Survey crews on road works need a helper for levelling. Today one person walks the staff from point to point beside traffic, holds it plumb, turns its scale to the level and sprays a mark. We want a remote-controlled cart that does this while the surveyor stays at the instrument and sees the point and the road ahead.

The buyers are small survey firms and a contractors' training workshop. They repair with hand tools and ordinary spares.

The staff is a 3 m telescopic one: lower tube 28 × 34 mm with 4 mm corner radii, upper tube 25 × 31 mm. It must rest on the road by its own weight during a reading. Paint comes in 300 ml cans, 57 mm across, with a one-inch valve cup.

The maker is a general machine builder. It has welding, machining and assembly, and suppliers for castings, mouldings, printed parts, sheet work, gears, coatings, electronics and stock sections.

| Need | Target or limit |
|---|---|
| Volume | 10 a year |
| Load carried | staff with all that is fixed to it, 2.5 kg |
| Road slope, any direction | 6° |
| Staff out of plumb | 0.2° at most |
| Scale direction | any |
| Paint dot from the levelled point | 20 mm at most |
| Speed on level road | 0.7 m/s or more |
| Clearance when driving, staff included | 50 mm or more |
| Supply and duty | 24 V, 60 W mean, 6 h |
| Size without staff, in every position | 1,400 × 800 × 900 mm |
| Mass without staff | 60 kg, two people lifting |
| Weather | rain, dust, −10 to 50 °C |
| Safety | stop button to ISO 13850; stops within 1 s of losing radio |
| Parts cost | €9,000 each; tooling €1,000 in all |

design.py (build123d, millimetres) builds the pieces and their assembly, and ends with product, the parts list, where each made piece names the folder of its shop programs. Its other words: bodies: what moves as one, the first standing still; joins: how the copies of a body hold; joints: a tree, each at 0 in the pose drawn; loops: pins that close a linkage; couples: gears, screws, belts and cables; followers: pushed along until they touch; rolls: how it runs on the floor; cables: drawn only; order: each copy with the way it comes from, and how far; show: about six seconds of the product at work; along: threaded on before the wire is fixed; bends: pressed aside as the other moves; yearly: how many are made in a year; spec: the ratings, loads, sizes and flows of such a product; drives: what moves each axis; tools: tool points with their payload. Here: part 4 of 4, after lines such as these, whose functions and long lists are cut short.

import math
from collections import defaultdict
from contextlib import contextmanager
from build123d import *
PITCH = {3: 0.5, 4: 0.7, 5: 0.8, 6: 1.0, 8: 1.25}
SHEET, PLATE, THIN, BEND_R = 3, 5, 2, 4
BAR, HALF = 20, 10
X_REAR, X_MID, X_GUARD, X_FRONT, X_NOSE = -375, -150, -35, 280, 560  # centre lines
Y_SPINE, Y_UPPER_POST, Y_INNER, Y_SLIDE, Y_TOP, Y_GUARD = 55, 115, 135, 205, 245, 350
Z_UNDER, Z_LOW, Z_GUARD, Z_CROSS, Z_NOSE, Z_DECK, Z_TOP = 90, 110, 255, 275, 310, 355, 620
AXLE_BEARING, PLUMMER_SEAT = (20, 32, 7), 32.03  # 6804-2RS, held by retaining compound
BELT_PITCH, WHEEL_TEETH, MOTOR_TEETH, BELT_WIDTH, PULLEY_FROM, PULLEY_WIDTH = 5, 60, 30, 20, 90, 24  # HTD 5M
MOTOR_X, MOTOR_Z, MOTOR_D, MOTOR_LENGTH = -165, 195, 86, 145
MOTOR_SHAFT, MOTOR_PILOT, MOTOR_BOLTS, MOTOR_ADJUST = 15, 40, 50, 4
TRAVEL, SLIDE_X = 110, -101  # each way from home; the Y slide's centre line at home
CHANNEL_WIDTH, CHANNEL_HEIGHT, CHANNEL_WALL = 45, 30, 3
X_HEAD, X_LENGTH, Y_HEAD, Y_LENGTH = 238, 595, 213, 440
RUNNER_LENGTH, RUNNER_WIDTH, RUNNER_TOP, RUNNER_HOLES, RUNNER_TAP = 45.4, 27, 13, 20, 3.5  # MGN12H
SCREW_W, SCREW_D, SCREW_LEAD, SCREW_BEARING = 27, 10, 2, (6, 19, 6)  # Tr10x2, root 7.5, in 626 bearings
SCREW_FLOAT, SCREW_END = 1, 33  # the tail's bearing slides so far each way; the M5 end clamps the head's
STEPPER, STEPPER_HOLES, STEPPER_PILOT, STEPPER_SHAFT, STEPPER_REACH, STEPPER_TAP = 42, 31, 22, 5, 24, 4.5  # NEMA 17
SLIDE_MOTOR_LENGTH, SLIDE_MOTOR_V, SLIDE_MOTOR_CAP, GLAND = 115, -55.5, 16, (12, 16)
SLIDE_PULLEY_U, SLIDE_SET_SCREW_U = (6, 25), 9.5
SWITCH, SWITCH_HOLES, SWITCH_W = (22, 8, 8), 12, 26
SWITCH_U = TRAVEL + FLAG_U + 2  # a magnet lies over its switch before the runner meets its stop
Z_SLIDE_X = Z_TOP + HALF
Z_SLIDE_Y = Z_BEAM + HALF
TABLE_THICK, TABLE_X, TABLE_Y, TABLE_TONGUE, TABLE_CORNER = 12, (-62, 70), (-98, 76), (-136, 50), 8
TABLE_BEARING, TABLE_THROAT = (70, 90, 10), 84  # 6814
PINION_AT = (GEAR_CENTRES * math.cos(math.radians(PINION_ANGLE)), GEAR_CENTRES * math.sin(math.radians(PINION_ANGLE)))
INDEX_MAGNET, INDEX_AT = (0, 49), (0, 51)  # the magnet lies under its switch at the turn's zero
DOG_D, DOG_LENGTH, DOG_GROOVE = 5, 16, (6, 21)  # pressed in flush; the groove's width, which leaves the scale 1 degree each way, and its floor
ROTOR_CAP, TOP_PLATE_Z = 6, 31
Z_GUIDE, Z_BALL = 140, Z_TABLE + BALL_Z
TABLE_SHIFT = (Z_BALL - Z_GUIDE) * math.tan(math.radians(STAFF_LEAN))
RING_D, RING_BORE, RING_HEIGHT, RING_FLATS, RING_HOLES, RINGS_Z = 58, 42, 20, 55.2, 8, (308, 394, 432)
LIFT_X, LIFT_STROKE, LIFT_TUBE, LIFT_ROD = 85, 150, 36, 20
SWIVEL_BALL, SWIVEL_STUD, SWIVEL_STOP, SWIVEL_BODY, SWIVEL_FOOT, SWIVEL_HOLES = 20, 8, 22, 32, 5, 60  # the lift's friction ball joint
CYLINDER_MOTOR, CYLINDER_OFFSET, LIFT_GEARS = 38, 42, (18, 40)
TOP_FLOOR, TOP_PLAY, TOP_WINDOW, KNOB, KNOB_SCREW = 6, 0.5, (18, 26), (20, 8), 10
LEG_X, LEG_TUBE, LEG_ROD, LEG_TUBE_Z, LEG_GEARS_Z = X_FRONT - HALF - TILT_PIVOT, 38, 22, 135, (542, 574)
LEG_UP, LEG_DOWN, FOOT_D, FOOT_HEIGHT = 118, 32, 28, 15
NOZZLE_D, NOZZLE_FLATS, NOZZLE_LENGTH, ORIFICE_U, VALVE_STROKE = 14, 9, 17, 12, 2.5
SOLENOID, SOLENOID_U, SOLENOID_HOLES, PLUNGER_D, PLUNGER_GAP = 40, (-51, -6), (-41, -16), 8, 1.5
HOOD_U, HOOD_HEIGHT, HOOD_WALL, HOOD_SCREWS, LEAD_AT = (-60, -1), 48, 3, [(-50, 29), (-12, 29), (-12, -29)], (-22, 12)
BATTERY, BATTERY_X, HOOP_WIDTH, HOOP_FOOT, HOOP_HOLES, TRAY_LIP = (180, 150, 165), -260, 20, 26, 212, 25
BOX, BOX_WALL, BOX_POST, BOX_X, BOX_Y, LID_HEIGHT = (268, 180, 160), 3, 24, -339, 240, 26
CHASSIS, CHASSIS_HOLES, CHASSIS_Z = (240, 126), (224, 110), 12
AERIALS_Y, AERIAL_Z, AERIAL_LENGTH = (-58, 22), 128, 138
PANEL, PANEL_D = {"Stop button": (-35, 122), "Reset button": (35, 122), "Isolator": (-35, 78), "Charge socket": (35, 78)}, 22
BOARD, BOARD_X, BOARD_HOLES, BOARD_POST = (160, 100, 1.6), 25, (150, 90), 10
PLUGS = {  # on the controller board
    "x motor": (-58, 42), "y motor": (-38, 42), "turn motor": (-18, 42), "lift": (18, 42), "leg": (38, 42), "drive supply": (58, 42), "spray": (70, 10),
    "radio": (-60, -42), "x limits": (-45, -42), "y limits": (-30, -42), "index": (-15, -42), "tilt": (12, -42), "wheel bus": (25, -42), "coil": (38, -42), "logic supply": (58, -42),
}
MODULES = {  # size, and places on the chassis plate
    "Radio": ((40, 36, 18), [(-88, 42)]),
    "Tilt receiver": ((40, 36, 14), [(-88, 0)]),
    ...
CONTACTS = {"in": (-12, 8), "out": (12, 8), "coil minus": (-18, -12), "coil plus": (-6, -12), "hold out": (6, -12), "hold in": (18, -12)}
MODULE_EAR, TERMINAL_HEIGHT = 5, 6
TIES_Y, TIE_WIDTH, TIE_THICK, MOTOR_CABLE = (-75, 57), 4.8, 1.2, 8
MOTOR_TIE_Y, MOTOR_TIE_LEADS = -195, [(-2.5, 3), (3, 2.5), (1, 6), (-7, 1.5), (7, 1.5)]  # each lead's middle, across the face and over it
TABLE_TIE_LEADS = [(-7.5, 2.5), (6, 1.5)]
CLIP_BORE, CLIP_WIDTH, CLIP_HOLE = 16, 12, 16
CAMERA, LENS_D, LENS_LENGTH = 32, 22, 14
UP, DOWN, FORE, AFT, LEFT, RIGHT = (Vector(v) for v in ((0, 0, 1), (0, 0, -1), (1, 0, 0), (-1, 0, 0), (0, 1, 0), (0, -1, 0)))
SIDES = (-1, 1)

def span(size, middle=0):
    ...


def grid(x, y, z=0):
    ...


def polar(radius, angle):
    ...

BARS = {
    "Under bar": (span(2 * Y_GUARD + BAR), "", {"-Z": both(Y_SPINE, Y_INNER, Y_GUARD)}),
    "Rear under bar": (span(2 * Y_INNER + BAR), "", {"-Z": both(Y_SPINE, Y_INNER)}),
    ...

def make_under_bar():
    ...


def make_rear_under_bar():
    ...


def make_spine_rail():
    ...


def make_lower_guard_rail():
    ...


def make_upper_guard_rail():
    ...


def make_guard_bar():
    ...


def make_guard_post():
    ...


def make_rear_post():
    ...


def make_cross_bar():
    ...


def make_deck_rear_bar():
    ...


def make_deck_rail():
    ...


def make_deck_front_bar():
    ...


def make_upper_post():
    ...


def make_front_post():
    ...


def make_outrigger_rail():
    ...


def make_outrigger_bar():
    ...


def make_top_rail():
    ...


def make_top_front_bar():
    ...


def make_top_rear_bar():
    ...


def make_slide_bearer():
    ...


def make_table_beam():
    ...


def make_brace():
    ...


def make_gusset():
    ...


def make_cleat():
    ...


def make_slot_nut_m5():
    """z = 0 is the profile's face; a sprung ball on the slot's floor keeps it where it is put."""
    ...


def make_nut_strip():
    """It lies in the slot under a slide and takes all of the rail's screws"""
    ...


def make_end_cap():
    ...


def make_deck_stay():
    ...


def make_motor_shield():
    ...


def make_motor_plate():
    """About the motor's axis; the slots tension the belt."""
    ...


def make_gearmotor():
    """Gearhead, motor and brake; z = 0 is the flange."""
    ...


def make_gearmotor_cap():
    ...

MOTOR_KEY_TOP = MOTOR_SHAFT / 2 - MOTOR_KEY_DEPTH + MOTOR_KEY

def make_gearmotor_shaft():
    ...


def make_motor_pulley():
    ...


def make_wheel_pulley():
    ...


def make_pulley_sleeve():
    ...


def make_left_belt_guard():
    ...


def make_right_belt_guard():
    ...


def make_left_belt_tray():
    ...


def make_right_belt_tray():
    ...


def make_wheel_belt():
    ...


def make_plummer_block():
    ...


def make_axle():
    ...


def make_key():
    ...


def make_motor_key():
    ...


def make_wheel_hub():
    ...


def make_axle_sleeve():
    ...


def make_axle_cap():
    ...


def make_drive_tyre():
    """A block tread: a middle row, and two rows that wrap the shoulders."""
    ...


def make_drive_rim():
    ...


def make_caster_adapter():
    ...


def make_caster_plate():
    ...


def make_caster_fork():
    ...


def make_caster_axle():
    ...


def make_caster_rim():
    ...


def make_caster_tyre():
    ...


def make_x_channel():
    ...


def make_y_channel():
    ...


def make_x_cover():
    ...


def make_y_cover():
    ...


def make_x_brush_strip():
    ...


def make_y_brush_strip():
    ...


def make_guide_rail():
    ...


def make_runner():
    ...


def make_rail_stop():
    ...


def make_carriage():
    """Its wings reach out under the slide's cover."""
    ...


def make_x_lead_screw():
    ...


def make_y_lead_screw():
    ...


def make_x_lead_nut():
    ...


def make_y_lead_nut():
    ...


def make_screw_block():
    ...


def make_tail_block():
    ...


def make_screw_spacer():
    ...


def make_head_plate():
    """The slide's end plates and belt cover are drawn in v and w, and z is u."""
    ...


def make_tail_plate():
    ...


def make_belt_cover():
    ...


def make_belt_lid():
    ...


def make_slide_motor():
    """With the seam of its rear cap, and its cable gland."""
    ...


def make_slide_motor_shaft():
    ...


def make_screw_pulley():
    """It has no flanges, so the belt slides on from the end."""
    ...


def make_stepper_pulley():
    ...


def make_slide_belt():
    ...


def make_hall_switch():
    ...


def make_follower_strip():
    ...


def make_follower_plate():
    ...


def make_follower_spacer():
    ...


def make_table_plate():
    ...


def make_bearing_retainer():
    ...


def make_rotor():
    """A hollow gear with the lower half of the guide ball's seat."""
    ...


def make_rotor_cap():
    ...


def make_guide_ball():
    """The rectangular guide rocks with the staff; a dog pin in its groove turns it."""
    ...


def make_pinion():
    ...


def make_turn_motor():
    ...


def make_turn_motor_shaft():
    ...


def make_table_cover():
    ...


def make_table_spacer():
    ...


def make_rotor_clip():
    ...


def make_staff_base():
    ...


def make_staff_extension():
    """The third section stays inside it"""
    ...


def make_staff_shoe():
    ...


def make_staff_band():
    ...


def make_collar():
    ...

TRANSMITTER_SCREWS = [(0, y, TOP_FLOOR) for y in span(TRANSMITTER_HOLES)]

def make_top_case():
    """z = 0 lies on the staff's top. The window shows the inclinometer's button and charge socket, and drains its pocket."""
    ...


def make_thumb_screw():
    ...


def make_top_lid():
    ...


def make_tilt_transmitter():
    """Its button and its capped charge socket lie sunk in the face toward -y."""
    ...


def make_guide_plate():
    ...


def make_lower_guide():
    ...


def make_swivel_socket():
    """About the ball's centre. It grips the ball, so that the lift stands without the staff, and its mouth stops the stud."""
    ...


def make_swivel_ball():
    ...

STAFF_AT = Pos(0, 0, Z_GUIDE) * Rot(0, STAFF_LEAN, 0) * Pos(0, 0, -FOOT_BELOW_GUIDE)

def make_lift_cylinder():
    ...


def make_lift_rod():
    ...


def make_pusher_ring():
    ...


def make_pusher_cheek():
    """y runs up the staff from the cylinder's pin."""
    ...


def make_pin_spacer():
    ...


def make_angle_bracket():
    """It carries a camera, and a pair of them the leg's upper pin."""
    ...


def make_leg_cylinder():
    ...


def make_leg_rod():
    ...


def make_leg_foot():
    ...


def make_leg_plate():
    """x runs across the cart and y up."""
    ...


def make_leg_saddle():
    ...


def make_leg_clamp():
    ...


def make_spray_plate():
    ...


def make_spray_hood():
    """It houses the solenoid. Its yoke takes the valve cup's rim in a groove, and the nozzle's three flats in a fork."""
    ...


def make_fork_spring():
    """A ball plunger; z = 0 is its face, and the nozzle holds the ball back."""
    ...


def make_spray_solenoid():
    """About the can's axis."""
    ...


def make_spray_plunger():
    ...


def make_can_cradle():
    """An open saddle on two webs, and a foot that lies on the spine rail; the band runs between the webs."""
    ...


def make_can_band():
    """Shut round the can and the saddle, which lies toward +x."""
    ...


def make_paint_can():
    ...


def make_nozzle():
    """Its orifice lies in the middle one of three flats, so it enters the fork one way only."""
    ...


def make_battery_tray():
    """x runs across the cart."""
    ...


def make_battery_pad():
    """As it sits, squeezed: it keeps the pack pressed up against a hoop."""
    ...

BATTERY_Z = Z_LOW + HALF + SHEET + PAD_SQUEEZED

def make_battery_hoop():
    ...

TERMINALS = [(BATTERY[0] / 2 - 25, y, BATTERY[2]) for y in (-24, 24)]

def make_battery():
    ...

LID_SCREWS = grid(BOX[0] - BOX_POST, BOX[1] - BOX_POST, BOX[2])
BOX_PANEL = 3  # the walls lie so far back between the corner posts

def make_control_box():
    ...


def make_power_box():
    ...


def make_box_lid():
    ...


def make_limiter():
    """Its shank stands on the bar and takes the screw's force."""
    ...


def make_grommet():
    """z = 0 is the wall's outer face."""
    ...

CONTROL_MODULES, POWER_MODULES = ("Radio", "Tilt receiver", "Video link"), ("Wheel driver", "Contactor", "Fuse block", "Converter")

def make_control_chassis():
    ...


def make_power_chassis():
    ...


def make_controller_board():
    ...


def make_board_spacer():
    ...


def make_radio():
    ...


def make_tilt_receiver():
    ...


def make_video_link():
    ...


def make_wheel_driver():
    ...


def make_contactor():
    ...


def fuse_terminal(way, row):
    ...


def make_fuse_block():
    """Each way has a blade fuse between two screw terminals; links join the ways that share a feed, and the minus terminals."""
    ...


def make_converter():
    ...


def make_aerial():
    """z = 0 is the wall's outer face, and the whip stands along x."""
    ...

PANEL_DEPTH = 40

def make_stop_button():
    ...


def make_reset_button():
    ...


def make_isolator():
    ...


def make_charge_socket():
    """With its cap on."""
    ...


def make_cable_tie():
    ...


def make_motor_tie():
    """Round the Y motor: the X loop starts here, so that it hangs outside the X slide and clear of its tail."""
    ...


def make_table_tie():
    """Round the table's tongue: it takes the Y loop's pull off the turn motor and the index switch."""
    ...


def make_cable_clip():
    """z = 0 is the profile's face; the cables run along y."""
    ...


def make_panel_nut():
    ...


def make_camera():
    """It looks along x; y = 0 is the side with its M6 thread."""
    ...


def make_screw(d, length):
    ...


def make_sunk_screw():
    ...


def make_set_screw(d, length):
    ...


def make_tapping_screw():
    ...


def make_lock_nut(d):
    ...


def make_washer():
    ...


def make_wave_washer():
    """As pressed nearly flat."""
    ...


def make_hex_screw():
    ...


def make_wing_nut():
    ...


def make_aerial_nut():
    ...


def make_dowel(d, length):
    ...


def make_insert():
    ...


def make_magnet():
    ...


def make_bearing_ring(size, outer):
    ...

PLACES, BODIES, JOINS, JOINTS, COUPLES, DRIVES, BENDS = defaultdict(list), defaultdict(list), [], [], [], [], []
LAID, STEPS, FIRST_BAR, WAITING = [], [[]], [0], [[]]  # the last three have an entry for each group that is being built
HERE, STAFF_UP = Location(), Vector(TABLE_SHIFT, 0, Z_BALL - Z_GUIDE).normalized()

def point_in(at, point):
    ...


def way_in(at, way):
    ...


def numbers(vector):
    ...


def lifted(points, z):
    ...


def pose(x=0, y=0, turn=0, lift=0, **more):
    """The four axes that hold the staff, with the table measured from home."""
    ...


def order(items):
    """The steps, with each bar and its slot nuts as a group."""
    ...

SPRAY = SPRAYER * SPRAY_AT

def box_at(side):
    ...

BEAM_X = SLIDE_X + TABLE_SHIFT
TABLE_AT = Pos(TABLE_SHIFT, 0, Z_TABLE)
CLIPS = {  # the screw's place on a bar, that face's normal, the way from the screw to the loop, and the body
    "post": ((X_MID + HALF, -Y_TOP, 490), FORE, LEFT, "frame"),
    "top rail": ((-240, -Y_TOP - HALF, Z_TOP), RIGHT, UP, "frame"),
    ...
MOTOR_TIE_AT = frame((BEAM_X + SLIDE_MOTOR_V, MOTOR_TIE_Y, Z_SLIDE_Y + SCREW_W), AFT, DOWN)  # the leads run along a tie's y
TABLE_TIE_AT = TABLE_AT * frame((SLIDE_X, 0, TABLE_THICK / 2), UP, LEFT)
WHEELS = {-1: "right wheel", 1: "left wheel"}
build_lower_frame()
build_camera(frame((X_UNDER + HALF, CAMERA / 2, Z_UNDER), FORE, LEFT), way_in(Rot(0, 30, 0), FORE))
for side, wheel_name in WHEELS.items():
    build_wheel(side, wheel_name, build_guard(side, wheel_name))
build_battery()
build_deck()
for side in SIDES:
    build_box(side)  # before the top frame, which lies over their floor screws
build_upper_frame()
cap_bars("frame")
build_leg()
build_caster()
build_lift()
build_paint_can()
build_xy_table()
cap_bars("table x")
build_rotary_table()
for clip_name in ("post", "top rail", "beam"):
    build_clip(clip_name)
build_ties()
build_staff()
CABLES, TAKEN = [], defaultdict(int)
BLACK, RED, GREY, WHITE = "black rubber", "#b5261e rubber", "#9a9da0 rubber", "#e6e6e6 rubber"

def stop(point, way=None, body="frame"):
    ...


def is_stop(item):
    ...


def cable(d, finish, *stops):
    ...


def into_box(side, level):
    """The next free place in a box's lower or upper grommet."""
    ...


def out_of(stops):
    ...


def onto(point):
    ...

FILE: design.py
def plug(name):
    return onto(point_in(box_at(-1), (BOARD_X + PLUGS[name][0], PLUGS[name][1], CHASSIS_Z + SHEET + BOARD_POST + BOARD[2])))


def socket(name, x=0, y=0, which=0):
    (_, _, height), places = MODULES[name]
    return onto(point_in(box_at(-1 if name in CONTROL_MODULES else 1), (places[which][0] + x, places[which][1] + y, CHASSIS_Z + SHEET + height + TERMINAL_HEIGHT)))


def fuse(way, row):
    return socket("Fuse block", *fuse_terminal(way, row))


def contact(name):
    return socket("Contactor", *CONTACTS[name])


def panel_switch(name, y=0, z=0):
    end = point_in(box_at(1), (-BOX[0] / 2 + BOX_PANEL + PANEL_DEPTH, PANEL[name][0] + y, PANEL[name][1] + z))
    return [stop(end + FORE * 12, AFT), stop(end, AFT)]


def clipped(name, way, k):
    point, face, toward, body = CLIPS[name]
    across, out = polar(4.5, 100 * k)
    middle = Vector(point) + toward * (CLIP_HOLE + across) + face * (CLIP_BORE / 2 + THIN + out)
    return [stop(middle + way * s * CLIP_WIDTH, way, body) for s in SIDES]


def strapped(at, height, lead, body):
    """Under a tie round a section of that height."""
    across, over = lead
    return [stop(point_in(at, (across, y, height / 2 + over)), way_in(at, LEFT), body) for y in span(TIE_WIDTH)]


def bundled(route, k, body="frame"):
    """The k-th strand of a bundle; the route holds points, and clips with the way through them."""
    offset = Vector(*polar(4.5, 100 * k), 4 * math.sin(2 * k))
    return [s for item in route for s in (clipped(*item, k) if is_stop(item) else [stop(Vector(item) + offset, body=body)])]


# Points between the clips and ties hang free: the loops there take up the table's whole travel.
HANGING = [(-55, -272, 622), (-95, -262, 560), ("post", DOWN), (-124, -212, 425), (-175, -150, 388), (-270, -100, 410), (-322, -112, 470)]
ALONG_TOP = [(-300, -263, 650), ("top rail", FORE), (-170, -258, 641), (-110, -258, 641)]
UNDER_MOTOR = [("beam", RIGHT), (BEAM_X - 44, -142, 676), (BEAM_X - 82, -156, 698)]
LOOP = [(BEAM_X - 125, -235, 735), (-240, -252, 738), (-305, -258, 700)]

UNDER_DECK = [(-128, 20, 200), (-112, 5, 305), ("deck", AFT), (-205, -30, 345), (-280, -75, 385), (-322, -112, 428)]
UNDER_PLATE = [("spine", AFT), (145, 35, 110), (0, 37, 108), (-95, 33, 112)]
BETWEEN_BOXES = [(-315, 100, 462), (-280, 55, 392), (-285, -40, 382), (-322, -108, 420)]


def lay_power_cables():
    for s, finish, terminal, end in ((-1, RED, TERMINALS[0], [(-392, 178, 470), *panel_switch("Isolator", -5, -3)]), (1, BLACK, TERMINALS[1], [(-385, 232, 470), *fuse("video", "minus")])):
        top = Vector(terminal) + Vector(BATTERY_X, 0, BATTERY_Z + 8)
        cable(6, finish, stop(top, UP), top + Vector(-30, -20, 40), (-290, 60 + 10 * s, 375), *into_box(1, 0), (-340, 195 + 12 * s, 474), *end)
    for s, y in zip(SIDES, TIES_Y):
        top, way, name = Vector(MOTOR_X, s * 215, MOTOR_Z + MOTOR_D / 2 - 2), RIGHT * s, WHEELS[s]
        tied = [stop(Vector(X_MID, y, Z_DECK + HALF + MOTOR_CABLE / 2) + way * k * 15, way) for k in SIDES]
        cable(MOTOR_CABLE, BLACK, stop(top, UP), (-176, s * 195, 305), (-182, s * 160, 362), (-160, s * 122, 376), *tied, (-200, 22 + 20 * s, 392), (-290, 95 + 8 * s, 420),
              *into_box(1, 0), (-310, 205, 470), *socket("Wheel driver", 25, which=s > 0))
        TAKEN[1, 0] += 1
        cable(5, RED, *out_of(fuse(name, "out")), (-338, 245 + 22 * s, 456), *socket("Wheel driver", -28, which=s > 0))
        cable(5, BLACK, *out_of(fuse(name, "minus")), (-334, 238 + 14 * s, 464), *socket("Wheel driver", -18, which=s > 0))
    cable(4, RED, *out_of(panel_switch("Isolator", -5, 4)), (-404, 240, 466), (-414, 296, 452), *fuse("charge", "in"))
    cable(6, RED, *out_of(panel_switch("Isolator", 5)), (-408, 250, 456), *fuse("logic", "in"))
    cable(6, RED, *out_of(fuse("video", "in")), (-394, 255, 480), *contact("in"))
    cable(6, RED, *out_of(contact("out")), (-366, 252, 480), *fuse("right wheel", "in"))
    cable(5, BLACK, *out_of(panel_switch("Charge socket", -3, -3)), (-412, 258, 440), *fuse("charge", "out"))
    cable(4, RED, *out_of(fuse("video", "out")), (-412, 228, 432), (-412, 196, 432), *socket("Converter", 7))
    cable(4, BLACK, *out_of(panel_switch("Stop button", 4)), (-404, 242, 468), *panel_switch("Charge socket", -3, 4))
    cable(4, BLACK, *out_of(panel_switch("Charge socket", 4, 3)), (-400, 281, 465), *panel_switch("Reset button", 4))
    cable(4, BLACK, *out_of(panel_switch("Reset button", -4)), (-385, 235, 494), *contact("hold in"))
    cable(3, RED, *out_of(contact("hold out")), (-371, 186, 469), *contact("coil plus"))
    cable(3, BLACK, *out_of(panel_switch("Stop button", -4, -4)), (-398, 190, 478), *contact("coil minus"))
    cable(3, RED, *out_of(contact("coil plus")), (-335, 196, 484), *socket("Wheel driver", -8))
    cable(4, BLACK, *out_of(socket("Wheel driver", 8, which=1)), (-277, 240, 455), *socket("Wheel driver", 8))
    links = [(6, [*out_of(fuse("board", "out")), (-365, 228, 496)], plug("drive supply")), (5, [*out_of(fuse("logic", "out")), (-385, 225, 500)], plug("logic supply")),
             (4, out_of(panel_switch("Stop button", -4, 4)), plug("coil")), (4, out_of(socket("Wheel driver")), plug("wheel bus")),
             (4, [*out_of(socket("Converter", 0)), (-414, 176, 440), (-385, 172, 486)], socket("Video link", 12))]
    for k, (d, start, end) in enumerate(links):
        cable(d, BLACK, *start, (-335, 195, 492), *out_of(into_box(1, 1)), *bundled(BETWEEN_BOXES, k), *into_box(-1, 0), (-325, -195, 448), *end)


def lay_table_cables():
    motor_w, switch_v = Z_SLIDE_X + SCREW_W, CHANNEL_WIDTH / 2 + SWITCH[2] / 2
    cable(6, BLACK, stop((X_HEAD - SLIDE_MOTOR_LENGTH - GLAND[1], SLIDE_MOTOR_V - Y_SLIDE, motor_w), AFT), (30, -264, motor_w - 3), *bundled(HANGING, 0), *into_box(-1, 1), *plug("x motor"))
    for k, s in enumerate(SIDES):
        x = SLIDE_X + s * SWITCH_U
        cable(3, BLACK, stop((x - s * SWITCH[0] / 2, switch_v - Y_SLIDE, Z_SLIDE_X + SWITCH_W), AFT * s), (x - s * 45, -180, 632), (-110, -205, 560),
              *bundled(HANGING[2:], k + 1), *into_box(-1, 1), (-345, -240, 470), *plug("x limits"))
    on_x = lambda *point, way=None: stop(point, way, "table x")
    on_y = lambda x, y, z, way=None: stop(point_in(TABLE_AT, (x, y, z)), way, "table y")
    back = BEAM_X + SLIDE_MOTOR_V
    turn_tied, index_tied = (strapped(TABLE_TIE_AT, TABLE_THICK, lead, "table y") for lead in TABLE_TIE_LEADS)
    y_loop = [on_y(-168, 8, 10), on_y(-185, 45, -10), on_x(BEAM_X - 80, 40, 690), on_x(BEAM_X - 30, -45, 674)]
    starts = [(6, "y motor", [on_x(back, SLIDE_MOTOR_LENGTH + GLAND[1] - Y_HEAD, Z_SLIDE_Y + SCREW_W, way=LEFT), on_x(back, -50, 710), on_x(BEAM_X - 34, -54, 682)]),
              (5, "turn motor", [on_y(PINION_AT[0] - STEPPER / 2, PINION_AT[1], -34, AFT), on_y(-61, -59, -17), on_y(-67, -41, 7), on_y(-79, -19, 17), *turn_tied, on_y(-134, -8, 15, AFT), *y_loop]),
              (3, "index", [on_y(-SWITCH[0] / 2, INDEX_AT[1], TOP_PLATE_Z + PLATE + 4, AFT), on_y(-60, 45, 41), *index_tied, on_y(-134, 6, 14, AFT), *[(b, p + UP * 5, w) for b, p, w in y_loop]])]
    for s in SIDES:
        y = s * (SWITCH_U - SWITCH[0] / 2)
        starts.append((3, "y limits", [on_x(BEAM_X + switch_v, y, Z_SLIDE_Y + SWITCH_W, way=RIGHT * s), on_x(BEAM_X + switch_v + 2, y - s * 22, 700),
                                       on_x(BEAM_X + 18, -62 + 12 * s, 674), on_x(BEAM_X - 10, -62 + 4 * s, 668)]))
    for k, (d, name, start) in enumerate(starts):
        cable(d, GREY, *start, *bundled(UNDER_MOTOR, k, "table x"), *strapped(MOTOR_TIE_AT, STEPPER, MOTOR_TIE_LEADS[k], "table x"),
              *bundled(LOOP, k, "table x"), *bundled(ALONG_TOP, k), *bundled(HANGING, k + 3), *into_box(-1, 1),
              *([(-340, -240, 470)] if PLUGS[name][1] < 0 else []), *plug(name))


def lay_frame_cables():
    gears = PLACES["Lift cylinder"][0]
    lift = stop(point_in(gears, (CYLINDER_OFFSET + CYLINDER_MOTOR / 2 + 2, 0, 29)), way_in(gears, FORE), "lift cylinder")
    cable(5, BLACK, lift, (195, 8, 168), (208, 26, 140), *bundled(UNDER_PLATE + UNDER_DECK, 0), *into_box(-1, 0), *plug("lift"))
    cable(5, BLACK, stop((LEG_X - CYLINDER_MOTOR / 2 - 2, 0, sum(LEG_GEARS_Z) / 2), AFT), (212, 12, 520), (212, 22, 330), (205, 26, 215), (203, 30, 160),
          *bundled(UNDER_PLATE + UNDER_DECK, 2), *into_box(-1, 0), *plug("leg"))
    cable(4, WHITE, stop(point_in(SPRAY, (LEAD_AT[0], SOLENOID / 2, LEAD_AT[1])), way_in(SPRAY, LEFT)), (-8, -132, 212), (-20, -117, 242), (-40, -110, 277), (-100, -85, 305), (-105, -15, 322),
          *bundled(UNDER_DECK[2:], 4), *into_box(-1, 0), (-300, -205, 445), *plug("spray"))
    low, high = PLACES["Camera"]
    cable(4, BLACK, stop(point_in(low, (0, CAMERA, 0)), RIGHT), (-135, -30, 108), *bundled(UNDER_DECK, 5), *into_box(-1, 0), (-370, -230, 450), *socket("Video link", 4))
    cable(4, BLACK, stop(point_in(high, (-CAMERA / 2, CAMERA / 2, 0)), FORE), (-325, -25, 570), (-322, -105, 505), *into_box(-1, 1), (-380, -230, 470), *socket("Video link", -4))
    cable(3, BLACK, *out_of(socket("Radio", 10)), (-392, -245, 440), *plug("radio"))
    cable(3, BLACK, *out_of(socket("Tilt receiver", 10)), (-360, -262, 436), *plug("tilt"))
    for y, name in zip(AERIALS_Y, ("Video link", "Radio")):
        cable(3, BLACK, stop(point_in(box_at(-1), (-BOX[0] / 2 + BOX_PANEL + 10, y, AERIAL_Z)), FORE), *socket(name, -12))


lay_power_cables()
lay_table_cables()
lay_frame_cables()


def made(material, finish, **more):
    return {"material": material, "finish": finish} | more


def bought(name, finish, material, grams, **more):
    return {"bought": name, "finish": finish, "material": material, "grams": grams} | more


def threads(d, points, along, depth, male=False):
    return [{"male": male, "d": d, "pitch": PITCH.get(d, 1.0), "from": numbers(Vector(p)), "to": numbers(Vector(p) + along * depth)} for p in points]


PROFILE = made("aluminium 6063-T6", "aluminium")
MACHINED = made("aluminium 6061-T6", "aluminium")
SHEET_METAL = made("aluminium 5052-H32", "aluminium")
GEARMOTOR = "geared brushless motor 24 V 150 W, 25:1, sealed, with Hall sensors and holding brake"
DRIVE_WHEEL = "wheel 280 x 90 with block-tread tyre, four bolts on 68"
CASTER = "plate castor with pneumatic wheel 4.10/3.50-4, 100 kg"
RAIL = "linear ball guide MGN12H, 300 long, sealed"
SLIDE_MOTOR = "stepper motor NEMA 17 24 V 1.5 A 0.5 N m, in a sealed housing"
TURN_MOTOR = "stepper motor NEMA 17 24 V 1.2 A 0.4 N m, sealed to IP65, with shaft seal"
LEVELLING_STAFF = "telescopic levelling staff 3 m"
LIFT_CYLINDER = "electric linear actuator 24 V 1.5 A, 150 stroke, 150 N, self-locking, with end switches, potentiometer and an M8 rear thread"
SWIVEL = "friction ball joint (ball torque hinge) 0.8 N m, 22 degrees each way, with flange and M8 stud"
LEG_CYLINDER = "electric linear actuator 24 V 2 A, 150 stroke, 500 N, self-locking, with end switches and potentiometer"
SPRAY_SOLENOID = "sealed push solenoid 24 V 2 A, 40 N over 4 mm, 10 % duty, with return spring"
WHEEL_BEARING = "sealed stainless ball bearing 6804-2RS 20 x 32 x 7"
X_SCREW, Y_SCREW = (f"lead screw Tr10x2 x {length - SCREW_FLOAT + SCREW_END} with machined ends and acetal nut" for length in (X_LENGTH, Y_LENGTH))
CAN = "aerosol marking paint 300 ml with a keyed nozzle and a spring valve that sprays in any position"
BOX_NAME = "equipment box 268 x 180 x 186 with brass inserts, drilled to order"
BOX_THREADS = threads(4, LID_SCREWS, DOWN, 14) + threads(4, grid(*CHASSIS_HOLES, CHASSIS_Z), DOWN, 9)
STEPPER_THREADS = threads(3, grid(STEPPER_HOLES, STEPPER_HOLES), DOWN, STEPPER_TAP)
PANEL_THREAD = threads(PANEL_D, [(0, 0, 0)], DOWN, 14, True)
SCREW_THREAD = threads(5, [(SCREW_END, 0, 0)], AFT, SCREW_END - SLIDE_PULLEY_U[1] + 1, True)

MADE = {name: PROFILE for name in [*BARS, "Brace", "X channel", "Y channel", "Nut strip"]}
MADE |= {name: MACHINED for name in ("Plummer block", "Wheel hub", "Axle sleeve", "Pulley sleeve", "Carriage", "Screw block", "Tail block", "Table plate", "Leg saddle", "Leg clamp")}
MADE |= {name: SHEET_METAL for name in (
    "Deck stay", "Motor shield", "Motor plate", "Caster adapter", "X cover", "Y cover", "Head plate", "Tail plate", "Belt lid", "Follower strip",
    "Bearing retainer", "Table cover", "Guide plate", "Pusher cheek", "Angle bracket", "Spray plate", "Battery tray", "Battery hoop", "Control chassis", "Power chassis")}
MADE |= {f"{side} belt {piece}": made("PA12", "#1c1c20 plastic") for side in ("Left", "Right") for piece in ("guard", "tray")}
MADE |= {
    "Axle": made("stainless steel 303", "stainless steel"),
    "Axle cap": made("stainless steel 303", "stainless steel"),
    "Pinion": made("stainless steel 303", "stainless steel"),
    "Leg plate": made("stainless steel 304", "#8f8c82 stainless steel"),
    "Follower plate": made("stainless steel 304", "stainless steel"),
    "Rotor": made("aluminium 6061-T6", "#5d7f78 anodised aluminium"),
    "Rotor cap": made("aluminium 6061-T6", "#4f8fe0 anodised aluminium"),
    "Pusher ring": made("aluminium 6061-T6", "#8d9092 anodised aluminium"),
    "Guide ball": made("acetal (POM)", "#2a6fd6 plastic"),
    "Lower guide": made("acetal (POM)", "#2a6fd6 plastic"),
    "Belt cover": made("PA12", "#232b3d plastic"),
    "Collar": made("PA12", "#1f6fe0 plastic"),
    "Top case": made("PA12", "#1c1c20 plastic"),
    "Top lid": made("PA12", "#e8e8e8 plastic"),
    "Can cradle": made("PA12", "#ececee plastic"),
    "Spray hood": made("PA12", "#7d7058 plastic"),
    "Controller board": made("FR4", "green"),
}
BOUGHT = {
    "Gusset": bought("die-cast corner bracket 35 x 35 for 20 mm profile", "aluminium", "aluminium", 20),
    "Cleat": bought("die-cast corner bracket 24 x 20 for 20 mm profile", "aluminium", "aluminium", 8),
    "Cable tie": bought("cable tie 4.8 x 200, for outdoors", "black plastic", "PA6", 1, flexible=True),
    "Motor tie": bought("cable tie 4.8 x 250, for outdoors, heat-stabilised to 105 C", "black plastic", "PA6", 1, flexible=True),
    "Table tie": bought("cable tie 4.8 x 200, for outdoors", "black plastic", "PA6", 1, flexible=True),
    "Cable clip": bought("rubber-lined P-clip 16 mm for M5", "black rubber", "steel", 7),
    "Slot nut M5": bought("slot nut M5 with spring ball, for 6 mm slot", "zinc steel", "steel", 3, threads=threads(5, [(0, 0, -1)], DOWN, 4.3)),
    "End cap": bought("end cap for 20 x 20 profile", "#f0f0f0 plastic", "PA6", 1),
    "Gearmotor": bought(GEARMOTOR, "black paint", "aluminium", 2300, threads=threads(6, grid(MOTOR_BOLTS, MOTOR_BOLTS), UP, 14)),
    "Gearmotor cap": bought(GEARMOTOR, "#a9adb0 paint", "aluminium", 200),
    "Gearmotor shaft": bought(GEARMOTOR, "steel", "steel", 90),
    "Motor pulley": bought("timing pulley HTD 5M 30 teeth, bore 15 with keyway", "aluminium", "aluminium", 105, threads=threads(4, [(MOTOR_KEY_TOP + 0.3, 0, PULLEY_WIDTH / 2)], FORE, 11)),
    "Wheel pulley": bought("timing pulley HTD 5M 60 teeth, bore 20 with keyway", "aluminium", "aluminium", 420),
    "Wheel belt": bought("timing belt HTD 720-5M-20", "black rubber", "rubber", 55),
    "Key": bought("parallel key DIN 6885 A 6 x 6 x 28", "steel", "stainless steel", 7.5),
    "Motor key": bought("parallel key DIN 6885 A 5 x 5 x 20", "steel", "stainless steel", 3.7),
    "Axle bearing outer": bought(WHEEL_BEARING, "stainless steel", "stainless steel", 12),
    "Axle bearing inner": bought(WHEEL_BEARING, "stainless steel", "stainless steel", 6),
    "Drive tyre": bought(DRIVE_WHEEL, "black rubber", "rubber", 1500),
    "Drive rim": bought(DRIVE_WHEEL, "black paint", "aluminium", 700),
    "Caster plate": bought(CASTER, "zinc steel", "steel", 520),
    "Caster fork": bought(CASTER, "zinc steel", "steel", 750),
    "Caster axle": bought(CASTER, "zinc steel", "steel", 250),
    "Caster rim": bought(CASTER, "chrome", "steel", 600),
    "Caster tyre": bought(CASTER, "black rubber", "rubber", 850),
    "Guide rail": bought(RAIL, "stainless steel", "stainless steel", 195),
    "Runner": bought(RAIL, "stainless steel", "stainless steel", 54, threads=threads(3, grid(RUNNER_HOLES, RUNNER_HOLES, RUNNER_TOP), DOWN, RUNNER_TAP)),
    "Rail stop": bought("spacer 6 x 3.2 x 6", "stainless steel", "stainless steel", 1),
    "X lead screw": bought(X_SCREW, "stainless steel", "stainless steel", 300, threads=SCREW_THREAD),
    "X lead nut": bought(X_SCREW, "black plastic", "acetal", 5),
    "Y lead screw": bought(Y_SCREW, "stainless steel", "stainless steel", 225, threads=SCREW_THREAD),
    "Y lead nut": bought(Y_SCREW, "black plastic", "acetal", 5),
    "Screw spacer": bought("spacer 9 x 6.1 x 6", "stainless steel", "stainless steel", 1.6),
    "X brush strip": bought("self-adhesive nylon brush strip 3 x 9, 595 long", "#b4b6b8 plastic", "PA6", 4, flexible=True),
    "Y brush strip": bought("self-adhesive nylon brush strip 3 x 9, 440 long", "#b4b6b8 plastic", "PA6", 3, flexible=True),
    "Slide motor": bought(SLIDE_MOTOR, "#a4a6a0 paint", "aluminium", 520, threads=STEPPER_THREADS),
    "Slide motor shaft": bought(SLIDE_MOTOR, "steel", "steel", 8),
    "Turn motor": bought(TURN_MOTOR, "#9fb0be paint", "steel", 300, threads=STEPPER_THREADS),
    "Turn motor shaft": bought(TURN_MOTOR, "steel", "steel", 8),
    "Screw pulley": bought("timing pulley HTD 3M 20 teeth without flanges, bore 6", "aluminium", "aluminium", 10, threads=threads(3, [(3, 0, SLIDE_SET_SCREW_U)], FORE, 5.5)),
    "Stepper pulley": bought("timing pulley HTD 3M 20 teeth, bore 5", "aluminium", "aluminium", 11, threads=threads(3, [(2.5, 0, SLIDE_SET_SCREW_U)], FORE, 6)),
    "Slide belt": bought("timing belt HTD 171-3M-9", "black rubber", "rubber", 4),
    "Hall switch": bought("sealed Hall switch 5 V, 3 mT, either pole, open collector, with lead", "#2b4f9e plastic", "PBT", 5),
    "Follower spacer": bought("spacer 10 x 5.5 x 25", "aluminium", "aluminium", 4),
    "Table spacer": bought("spacer 10 x 4.5 x 19", "aluminium", "aluminium", 3),
    "Swivel socket": bought(SWIVEL, "aluminium", "aluminium", 50),
    "Swivel ball": bought(SWIVEL, "stainless steel", "stainless steel", 45, threads=threads(SWIVEL_STUD, [(0, 0, LIFT_GEARS[0])], UP, 12, True)),
    "Pin spacer": bought("spacer 12 x 6.2 x 19", "stainless steel", "stainless steel", 12),
    "Wave washer": bought("light wave spring washer 12 x 6.4 x 0.5, free height 1.1, 150 N at 0.6", "stainless steel", "stainless spring steel", 0.3),
    "Board spacer": bought("spacer 6 x 3.2 x 10", "white plastic", "PA6", 0.3),
    "Table bearing outer": bought("ball bearing 6814-2RS 70 x 90 x 10", "steel", "steel", 85),
    "Table bearing inner": bought("ball bearing 6814-2RS 70 x 90 x 10", "steel", "steel", 50),
    "Rotor clip": bought("spiral retaining ring (circlip without lugs) for a 70 shaft", "stainless steel", "stainless spring steel", 22, flexible=True),
    "Staff base": bought(LEVELLING_STAFF, "#dfe3e6 anodised aluminium", "aluminium", 400),
    "Staff extension": bought(LEVELLING_STAFF, "#dfe3e6 anodised aluminium", "aluminium", 610),
    "Staff shoe": bought(LEVELLING_STAFF, "#c9a227 plastic", "PA6", 70),
    "Staff band": bought(LEVELLING_STAFF, "black plastic", "PA6", 10),
    "Tilt transmitter": bought("sealed wireless two-axis inclinometer, 0.05 degree, with its own protected cell, button and charge socket", "black plastic", "ABS", 40,
                               threads=threads(3, lifted(TRANSMITTER_SCREWS, 0), UP, 7)),
    "Thumb screw": bought("knurled thumb screw M5 x 10 with nylon tip", "black plastic", "stainless steel", 6, threads=threads(5, [(0, 0, 0)], DOWN, KNOB_SCREW, True)),
    "Lift cylinder": bought(LIFT_CYLINDER, "aluminium", "aluminium", 850, threads=threads(SWIVEL_STUD, [(0, 0, LIFT_GEARS[0])], UP, 15)),
    "Lift rod": bought(LIFT_CYLINDER, "stainless steel", "aluminium", 130),
    "Leg cylinder": bought(LEG_CYLINDER, "aluminium", "aluminium", 1150),
    "Leg rod": bought(LEG_CYLINDER, "stainless steel", "aluminium", 200, threads=threads(8, [(0, 0, FOOT_HEIGHT)], UP, 20)),
    "Leg foot": bought("rubber foot 28 x 15 with M8 stud", "black rubber", "rubber", 22, threads=threads(8, [(0, 0, FOOT_HEIGHT)], UP, 16, True)),
    "Paint can": bought(CAN, "#eeeef4 paint", "steel", 320),
    "Nozzle": bought(CAN, "#d23a30 plastic", "PP", 2),
    "Can band": bought("toggle band clip 12 wide, for 58 to 62", "stainless steel", "stainless steel", 18, flexible=True),
    "Spray solenoid": bought(SPRAY_SOLENOID, "zinc steel", "steel", 380, threads=threads(3, [(u, 0, SOLENOID / 2) for u in SOLENOID_HOLES], DOWN, 7)),
    "Spray plunger": bought(SPRAY_SOLENOID, "stainless steel", "steel", 14),
    "Fork spring": bought("smooth press-in ball plunger 4 x 5, ball 3, 5 N", "stainless steel", "stainless steel", 0.4),
    "Battery": bought("LiFePO4 battery pack 24 V 20 Ah in a sealed IP65 case with terminal boots, with protection board, thermistor and 30 A fuse", "black plastic", "ABS", 5000),
    "Battery pad": bought("self-adhesive closed-cell EPDM foam strip 160 x 20, 8 thick when free, ASTM D1056 2A2", "black rubber", "foam", 4),
    "Control box": bought(BOX_NAME, "#e2e2e4 plastic", "PC", 720, threads=BOX_THREADS),
    "Power box": bought(BOX_NAME, "#e2e2e4 plastic", "PC", 720, threads=BOX_THREADS),
    "Box lid": bought("lid with gasket for " + BOX_NAME, "#efeff1 plastic", "PC", 230),
    "Limiter": bought("headed compression limiter 12 x 3 for M5, with bonded EPDM seal", "stainless steel", "stainless steel", 7),
    "Grommet": bought("rubber grommet for a 32 mm hole, with a membrane that seals round each cable", "black rubber", "rubber EPDM", 6),
    "Radio": bought("command receiver 5 V 0.5 W with fail-safe", "black plastic", "ABS", 35),
    "Tilt receiver": bought("receiver for the wireless inclinometer, 5 V 0.2 W, serial output, aerial inside", "black plastic", "ABS", 20),
    "Video link": bought("two-channel video transmitter 12 V 4 W", "aluminium", "aluminium", 60),
    "Wheel driver": bought("brushless motor driver 24 V 10 A, 20 A peak, with enable input, separately fed brake output and RS-485", "black paint", "aluminium", 220),
    "Contactor": bought("contactor 50 A with 24 V 2 W coil and a holding contact", "black plastic", "PBT", 190),
    "Fuse block": bought("blade fuse block, six separate ways with links and a negative bus", "black plastic", "PBT", 200),
    "Converter": bought("DC converter 24 V to 12 V 2 A", "aluminium", "aluminium", 60),
    "Aerial": bought("whip aerial with bulkhead socket", "black plastic", "TPU", 20, threads=threads(8, [(0, 0, 0)], DOWN, 10, True)),
    "Stop button": bought("latching mushroom stop switch 22 mm, 24 V 3 A", "#c0281e plastic", "PBT", 45, threads=PANEL_THREAD),
    "Reset button": bought("sealed push button 22 mm, 24 V 3 A", "#2a5fc0 plastic", "PBT", 30, threads=PANEL_THREAD),
    "Isolator": bought("battery isolator switch 22 mm, 24 V 50 A", "black plastic", "PBT", 70, threads=PANEL_THREAD),
    "Charge socket": bought("keyed charge socket 22 mm with cap and a contact that the plug opens, 30 V 10 A", "black plastic", "PBT", 30, threads=PANEL_THREAD),
    "Panel nut": bought("panel nut M22 x 1", "black plastic", "PA6", 3, threads=threads(PANEL_D, [(0, 0, 0)], UP, 6)),
    "Camera": bought("sealed camera 12 V 1 W", "black paint", "aluminium", 60, threads=threads(6, [(0, 0, 0)], LEFT, 9)),
}
STANDARD = {name: "ISO4762 " + name.split()[-1] for name in PLACES if name.startswith("Screw M")}
STANDARD |= {name: "ISO4026 " + name.split()[-1] for name in PLACES if name.startswith("Set screw")}
STANDARD |= {name: "ISO2338 " + name.split()[-1] for name in PLACES if name.startswith("Dowel")}
STANDARD |= {"Lock nut M5": "ISO7040 M5", "Lock nut M6": "ISO7040 M6", "Lock nut M8": "ISO7040 M8", "Aerial nut": "ISO4035 M8", "Tapping screw": "TAPPING 2.9x9.5", "Magnet": "MAGNET 6x3",
             "Insert": "INSERT M5x7", "Sunk screw": "ISO10642 M8x25", "Washer": "ISO7089 M5", "Hex screw": "ISO4017 M4x25", "Wing nut": "DIN315 M4",
             "Screw bearing outer": "BEARING 626", "Screw bearing inner": "BEARING 626"}


def guided(body, point):
    return {"type": "slot", "between": ["staff", body], "at": numbers(point), "axis": numbers(LEFT), "along": numbers(STAFF_UP)}


def copies(name, shape):
    return [at * shape for at in PLACES[name]]


if __name__ == "__main__":
    assembly = Compound(children=[
        *copies("Under bar", make_under_bar()),  # Under bar
        *copies("Spine rail", make_spine_rail()),  # Spine rail
        *copies("Slot nut M5", make_slot_nut_m5()),  # Slot nut M5
        *copies("Guide plate", make_guide_plate()),  # Guide plate
        *copies("Spray plate", make_spray_plate()),  # Spray plate
        *copies("Spray solenoid", make_spray_solenoid()),  # Spray solenoid
        *copies("Spray plunger", make_spray_plunger()),  # Spray plunger
        *copies("Spray hood", make_spray_hood()),  # Spray hood
        *copies("Fork spring", make_fork_spring()),  # Fork spring
        *copies("Lower guard rail", make_lower_guard_rail()),  # Lower guard rail
        *copies("Guard bar", make_guard_bar()),  # Guard bar
        *copies("Rear under bar", make_rear_under_bar()),  # Rear under bar
        *copies("Cleat", make_cleat()),  # Cleat
        *copies("Rear post", make_rear_post()),  # Rear post
        *copies("Gusset", make_gusset()),  # Gusset
        *copies("Upper guard rail", make_upper_guard_rail()),  # Upper guard rail
        *copies("Guard post", make_guard_post()),  # Guard post
        *copies("Right belt tray", make_right_belt_tray()),  # Right belt tray
        *copies("Motor plate", make_motor_plate()),  # Motor plate
        *copies("Gearmotor", make_gearmotor()),  # Gearmotor
        *copies("Gearmotor shaft", make_gearmotor_shaft()),  # Gearmotor shaft
        *copies("Gearmotor cap", make_gearmotor_cap()),  # Gearmotor cap
        *copies("Motor key", make_motor_key()),  # Motor key
        *copies("Motor pulley", make_motor_pulley()),  # Motor pulley
        *copies("Cross bar", make_cross_bar()),  # Cross bar
        *copies("Motor shield", make_motor_shield()),  # Motor shield
        *copies("Deck stay", make_deck_stay()),  # Deck stay
        *copies("Axle", make_axle()),  # Axle
        *copies("Key", make_key()),  # Key
        *copies("Wheel hub", make_wheel_hub()),  # Wheel hub
        *copies("Drive tyre", make_drive_tyre()),  # Drive tyre
        *copies("Drive rim", make_drive_rim()),  # Drive rim
        *copies("Axle sleeve", make_axle_sleeve()),  # Axle sleeve
        *copies("Plummer block", make_plummer_block()),  # Plummer block
        *copies("Pulley sleeve", make_pulley_sleeve()),  # Pulley sleeve
        *copies("Wheel pulley", make_wheel_pulley()),  # Wheel pulley
        *copies("Axle cap", make_axle_cap()),  # Axle cap
        *copies("Wheel belt", make_wheel_belt()),  # Wheel belt
        *copies("Right belt guard", make_right_belt_guard()),  # Right belt guard
        *copies("Left belt tray", make_left_belt_tray()),  # Left belt tray
        *copies("Left belt guard", make_left_belt_guard()),  # Left belt guard
        *copies("Battery tray", make_battery_tray()),  # Battery tray
        *copies("Battery pad", make_battery_pad()),  # Battery pad
        *copies("Battery", make_battery()),  # Battery
        *copies("Battery hoop", make_battery_hoop()),  # Battery hoop
        *copies("Deck rear bar", make_deck_rear_bar()),  # Deck rear bar
        *copies("Deck rail", make_deck_rail()),  # Deck rail
        *copies("Deck front bar", make_deck_front_bar()),  # Deck front bar
        *copies("Upper post", make_upper_post()),  # Upper post
        *copies("Front post", make_front_post()),  # Front post
        *copies("Outrigger rail", make_outrigger_rail()),  # Outrigger rail
        *copies("Brace", make_brace()),  # Brace
        *copies("Outrigger bar", make_outrigger_bar()),  # Outrigger bar
        *copies("Top front bar", make_top_front_bar()),  # Top front bar
        *copies("Top rear bar", make_top_rear_bar()),  # Top rear bar
        *copies("Slide bearer", make_slide_bearer()),  # Slide bearer
        *copies("Top rail", make_top_rail()),  # Top rail
        *copies("End cap", make_end_cap()),  # End cap
        *copies("Caster plate", make_caster_plate()),  # Caster plate
        *copies("Caster fork", make_caster_fork()),  # Caster fork
        *copies("Caster axle", make_caster_axle()),  # Caster axle
        *copies("Caster rim", make_caster_rim()),  # Caster rim
        *copies("Caster tyre", make_caster_tyre()),  # Caster tyre
        *copies("Caster adapter", make_caster_adapter()),  # Caster adapter
        *copies("Angle bracket", make_angle_bracket()),  # Angle bracket
        *copies("Leg plate", make_leg_plate()),  # Leg plate
        *copies("Leg cylinder", make_leg_cylinder()),  # Leg cylinder
        *copies("Leg rod", make_leg_rod()),  # Leg rod
        *copies("Leg saddle", make_leg_saddle()),  # Leg saddle
        *copies("Leg clamp", make_leg_clamp()),  # Leg clamp
        *copies("Leg foot", make_leg_foot()),  # Leg foot
        *copies("Camera", make_camera()),  # Camera
        *copies("Lower guide", make_lower_guide()),  # Lower guide
        *copies("Lift cylinder", make_lift_cylinder()),  # Lift cylinder
        *copies("Lift rod", make_lift_rod()),  # Lift rod
        *copies("Swivel ball", make_swivel_ball()),  # Swivel ball
        *copies("Swivel socket", make_swivel_socket()),  # Swivel socket
        *copies("Pusher cheek", make_pusher_cheek()),  # Pusher cheek
        *copies("Pusher ring", make_pusher_ring()),  # Pusher ring
        *copies("Pin spacer", make_pin_spacer()),  # Pin spacer
        *copies("Can cradle", make_can_cradle()),  # Can cradle
        *copies("Paint can", make_paint_can()),  # Paint can
        *copies("Nozzle", make_nozzle()),  # Nozzle
        *copies("Can band", make_can_band()),  # Can band
        *copies("Control box", make_control_box()),  # Control box
        *copies("Limiter", make_limiter()),  # Limiter
        *copies("Grommet", make_grommet()),  # Grommet
        *copies("Control chassis", make_control_chassis()),  # Control chassis
        *copies("Radio", make_radio()),  # Radio
        *copies("Tilt receiver", make_tilt_receiver()),  # Tilt receiver
        *copies("Video link", make_video_link()),  # Video link
        *copies("Board spacer", make_board_spacer()),  # Board spacer
        *copies("Controller board", make_controller_board()),  # Controller board
        *copies("Aerial", make_aerial()),  # Aerial
        *copies("Box lid", make_box_lid()),  # Box lid
        *copies("Power box", make_power_box()),  # Power box
        *copies("Power chassis", make_power_chassis()),  # Power chassis
        *copies("Wheel driver", make_wheel_driver()),  # Wheel driver
        *copies("Contactor", make_contactor()),  # Contactor
        *copies("Fuse block", make_fuse_block()),  # Fuse block
        *copies("Converter", make_converter()),  # Converter
        *copies("Stop button", make_stop_button()),  # Stop button
        *copies("Reset button", make_reset_button()),  # Reset button
        *copies("Panel nut", make_panel_nut()),  # Panel nut
        *copies("Isolator", make_isolator()),  # Isolator
        *copies("Charge socket", make_charge_socket()),  # Charge socket
        *copies("X channel", make_x_channel()),  # X channel
        *copies("Guide rail", make_guide_rail()),  # Guide rail
        *copies("Runner", make_runner()),  # Runner
        *copies("Nut strip", make_nut_strip()),  # Nut strip
        *copies("X brush strip", make_x_brush_strip()),  # X brush strip
        *copies("Rail stop", make_rail_stop()),  # Rail stop
        *copies("Carriage", make_carriage()),  # Carriage
        *copies("X lead screw", make_x_lead_screw()),  # X lead screw
        *copies("X lead nut", make_x_lead_nut()),  # X lead nut
        *copies("Screw block", make_screw_block()),  # Screw block
        *copies("Tail block", make_tail_block()),  # Tail block
        *copies("Screw spacer", make_screw_spacer()),  # Screw spacer
        *copies("Tail plate", make_tail_plate()),  # Tail plate
        *copies("Head plate", make_head_plate()),  # Head plate
        *copies("Slide motor", make_slide_motor()),  # Slide motor
        *copies("Slide motor shaft", make_slide_motor_shaft()),  # Slide motor shaft
        *copies("Stepper pulley", make_stepper_pulley()),  # Stepper pulley
        *copies("Screw pulley", make_screw_pulley()),  # Screw pulley
        *copies("Slide belt", make_slide_belt()),  # Slide belt
        *copies("Belt cover", make_belt_cover()),  # Belt cover
        *copies("Belt lid", make_belt_lid()),  # Belt lid
        *copies("X cover", make_x_cover()),  # X cover
        *copies("Hall switch", make_hall_switch()),  # Hall switch
        *copies("Follower strip", make_follower_strip()),  # Follower strip
        *copies("Follower plate", make_follower_plate()),  # Follower plate
        *copies("Follower spacer", make_follower_spacer()),  # Follower spacer
        *copies("Table beam", make_table_beam()),  # Table beam
        *copies("Y channel", make_y_channel()),  # Y channel
        *copies("Y lead screw", make_y_lead_screw()),  # Y lead screw
        *copies("Y lead nut", make_y_lead_nut()),  # Y lead nut
        *copies("Y cover", make_y_cover()),  # Y cover
        *copies("Y brush strip", make_y_brush_strip()),  # Y brush strip
        *copies("Table plate", make_table_plate()),  # Table plate
        *copies("Turn motor", make_turn_motor()),  # Turn motor
        *copies("Turn motor shaft", make_turn_motor_shaft()),  # Turn motor shaft
        *copies("Table bearing outer", make_bearing_ring(TABLE_BEARING, outer=True)),  # Table bearing outer
        *copies("Table bearing inner", make_bearing_ring(TABLE_BEARING, outer=False)),  # Table bearing inner
        *copies("Bearing retainer", make_bearing_retainer()),  # Bearing retainer
        *copies("Pinion", make_pinion()),  # Pinion
        *copies("Rotor", make_rotor()),  # Rotor
        *copies("Rotor clip", make_rotor_clip()),  # Rotor clip

        *copies("Guide ball", make_guide_ball()),  # Guide ball
        *copies("Rotor cap", make_rotor_cap()),  # Rotor cap
        *copies("Table spacer", make_table_spacer()),  # Table spacer
        *copies("Table cover", make_table_cover()),  # Table cover
        *copies("Cable clip", make_cable_clip()),  # Cable clip
        *copies("Cable tie", make_cable_tie()),  # Cable tie
        *copies("Motor tie", make_motor_tie()),  # Motor tie
        *copies("Table tie", make_table_tie()),  # Table tie
        *copies("Collar", make_collar()),  # Collar
        *copies("Staff base", make_staff_base()),  # Staff base
        *copies("Staff shoe", make_staff_shoe()),  # Staff shoe
        *copies("Staff extension", make_staff_extension()),  # Staff extension
        *copies("Staff band", make_staff_band()),  # Staff band
        *copies("Top case", make_top_case()),  # Top case
        *copies("Tilt transmitter", make_tilt_transmitter()),  # Tilt transmitter
        *copies("Top lid", make_top_lid()),  # Top lid
        *copies("Set screw M4x10", make_set_screw(4, 10)),  # Set screw M4x10
        *copies("Axle bearing outer", make_bearing_ring(AXLE_BEARING, outer=True)),  # Axle bearing outer
        *copies("Axle bearing inner", make_bearing_ring(AXLE_BEARING, outer=False)),  # Axle bearing inner
        *copies("Lock nut M8", make_lock_nut(8)),  # Lock nut M8
        *copies("Sunk screw", make_sunk_screw()),  # Sunk screw
        *copies("Washer", make_washer()),  # Washer
        *copies("Lock nut M6", make_lock_nut(6)),  # Lock nut M6
        *copies("Lock nut M5", make_lock_nut(5)),  # Lock nut M5
        *copies("Wave washer", make_wave_washer()),  # Wave washer
        *copies("Hex screw", make_hex_screw()),  # Hex screw
        *copies("Wing nut", make_wing_nut()),  # Wing nut
        *copies("Aerial nut", make_aerial_nut()),  # Aerial nut
        *copies("Magnet", make_magnet()),  # Magnet
        *copies("Screw bearing outer", make_bearing_ring(SCREW_BEARING, outer=True)),  # Screw bearing outer
        *copies("Screw bearing inner", make_bearing_ring(SCREW_BEARING, outer=False)),  # Screw bearing inner
        *copies("Set screw M3x5", make_set_screw(3, 5)),  # Set screw M3x5
        *copies("Dowel 5x16", make_dowel(DOG_D, DOG_LENGTH)),  # Dowel 5x16
        *copies("Insert", make_insert()),  # Insert
        *copies("Thumb screw", make_thumb_screw()),  # Thumb screw
        *copies("Tapping screw", make_tapping_screw()),  # Tapping screw
        *copies("Screw M3x6", make_screw(3, 6)),  # Screw M3x6
        *copies("Screw M3x8", make_screw(3, 8)),  # Screw M3x8
        *copies("Screw M3x10", make_screw(3, 10)),  # Screw M3x10
        *copies("Screw M3x12", make_screw(3, 12)),  # Screw M3x12
        *copies("Screw M3x16", make_screw(3, 16)),  # Screw M3x16
        *copies("Screw M3x18", make_screw(3, 18)),  # Screw M3x18
        *copies("Screw M3x20", make_screw(3, 20)),  # Screw M3x20
        *copies("Screw M4x8", make_screw(4, 8)),  # Screw M4x8
        *copies("Screw M4x10", make_screw(4, 10)),  # Screw M4x10
        *copies("Screw M4x12", make_screw(4, 12)),  # Screw M4x12
        *copies("Screw M4x25", make_screw(4, 25)),  # Screw M4x25
        *copies("Screw M4x35", make_screw(4, 35)),  # Screw M4x35
        *copies("Screw M4x65", make_screw(4, 65)),  # Screw M4x65
        *copies("Screw M5x8", make_screw(5, 8)),  # Screw M5x8
        *copies("Screw M5x10", make_screw(5, 10)),  # Screw M5x10
        *copies("Screw M5x14", make_screw(5, 14)),  # Screw M5x14
        *copies("Screw M5x16", make_screw(5, 16)),  # Screw M5x16
        *copies("Screw M5x18", make_screw(5, 18)),  # Screw M5x18
        *copies("Screw M5x25", make_screw(5, 25)),  # Screw M5x25
        *copies("Screw M5x45", make_screw(5, 45)),  # Screw M5x45
        *copies("Screw M5x60", make_screw(5, 60)),  # Screw M5x60
        *copies("Screw M6x10", make_screw(6, 10)),  # Screw M6x10
        *copies("Screw M6x16", make_screw(6, 16)),  # Screw M6x16
        *copies("Screw M6x30", make_screw(6, 30)),  # Screw M6x30
        *copies("Screw M6x70", make_screw(6, 70)),  # Screw M6x70
        *copies("Screw M8x16", make_screw(8, 16)),  # Screw M8x16
        *copies("Screw M8x20", make_screw(8, 20)),  # Screw M8x20
    ])

product = {
    "name": "Levelling-staff and marking robot",
    "yearly": 10,
    "pieces": {name: {"folder": name.lower().replace(" ", "_")} | piece for name, piece in MADE.items()} | BOUGHT | {name: {"bought": size} for name, size in STANDARD.items()},
    "bodies": dict(BODIES),
    "joins": JOINS,
    "joints": JOINTS,
    "loops": [guided("frame", (0, 0, Z_GUIDE)), *(guided("pusher", point_in(STAFF_AT, (0, 0, z))) for z in RINGS_Z[::2])],
    "couples": COUPLES,
    "followers": [{"joint": "staff rise", "between": ["Collar-1", "Pusher ring-3"], "toward": -1},
                  {"joint": "nozzle", "between": ["Nozzle-1", "Spray plunger-1"], "toward": -1}],
    "bends": BENDS,
    "drives": DRIVES,
    "tools": [{"on": "Pusher ring-3", "at": numbers(point_in(STAFF_AT, (0, 0, RINGS_Z[-1]))), "payload_kg": 2.5}],
    "rolls": {"along": [1, 0, 0], "wheels": [["right wheel", "Drive tyre-1"], ["left wheel", "Drive tyre-2"], ["caster wheel", "Caster tyre-1"]]},
    "cables": CABLES,
    "order": order(STEPS[0]),
    "show": [
        {"move": pose(TABLE_SHIFT, lift=LIFT_STROKE, leg=-LEG_UP), "seconds": 1},
        {"move": pose(lift=LIFT_STROKE, roll=-500), "seconds": 1.4},
        {"move": pose(-60, 70, lift=LIFT_STROKE, leg=0), "seconds": 0.9},
        {"move": pose(lift=LIFT_STROKE), "seconds": 0.7},
        {"move": pose(turn=-130, lift=LIFT_STROKE), "seconds": 1},
        {"move": pose(turn=-130), "seconds": 1},
        {"move": pose(turn=-130, lift=LIFT_STROKE), "seconds": 0.8},
        {"move": pose(turn=-130, lift=LIFT_STROKE, leg=-LEG_UP), "seconds": 0.8},
        {"move": pose(turn=-130, lift=LIFT_STROKE, spray=PLUNGER_GAP + VALVE_STROKE), "seconds": 0.3},
        {"move": pose(turn=-130, lift=LIFT_STROKE, spray=0), "seconds": 0.3},
    ],
    "spec": {"size": [1100, None, 2100], "grams": 48000, "volts": 24, "watts": 60, "run_hours": 6},
}
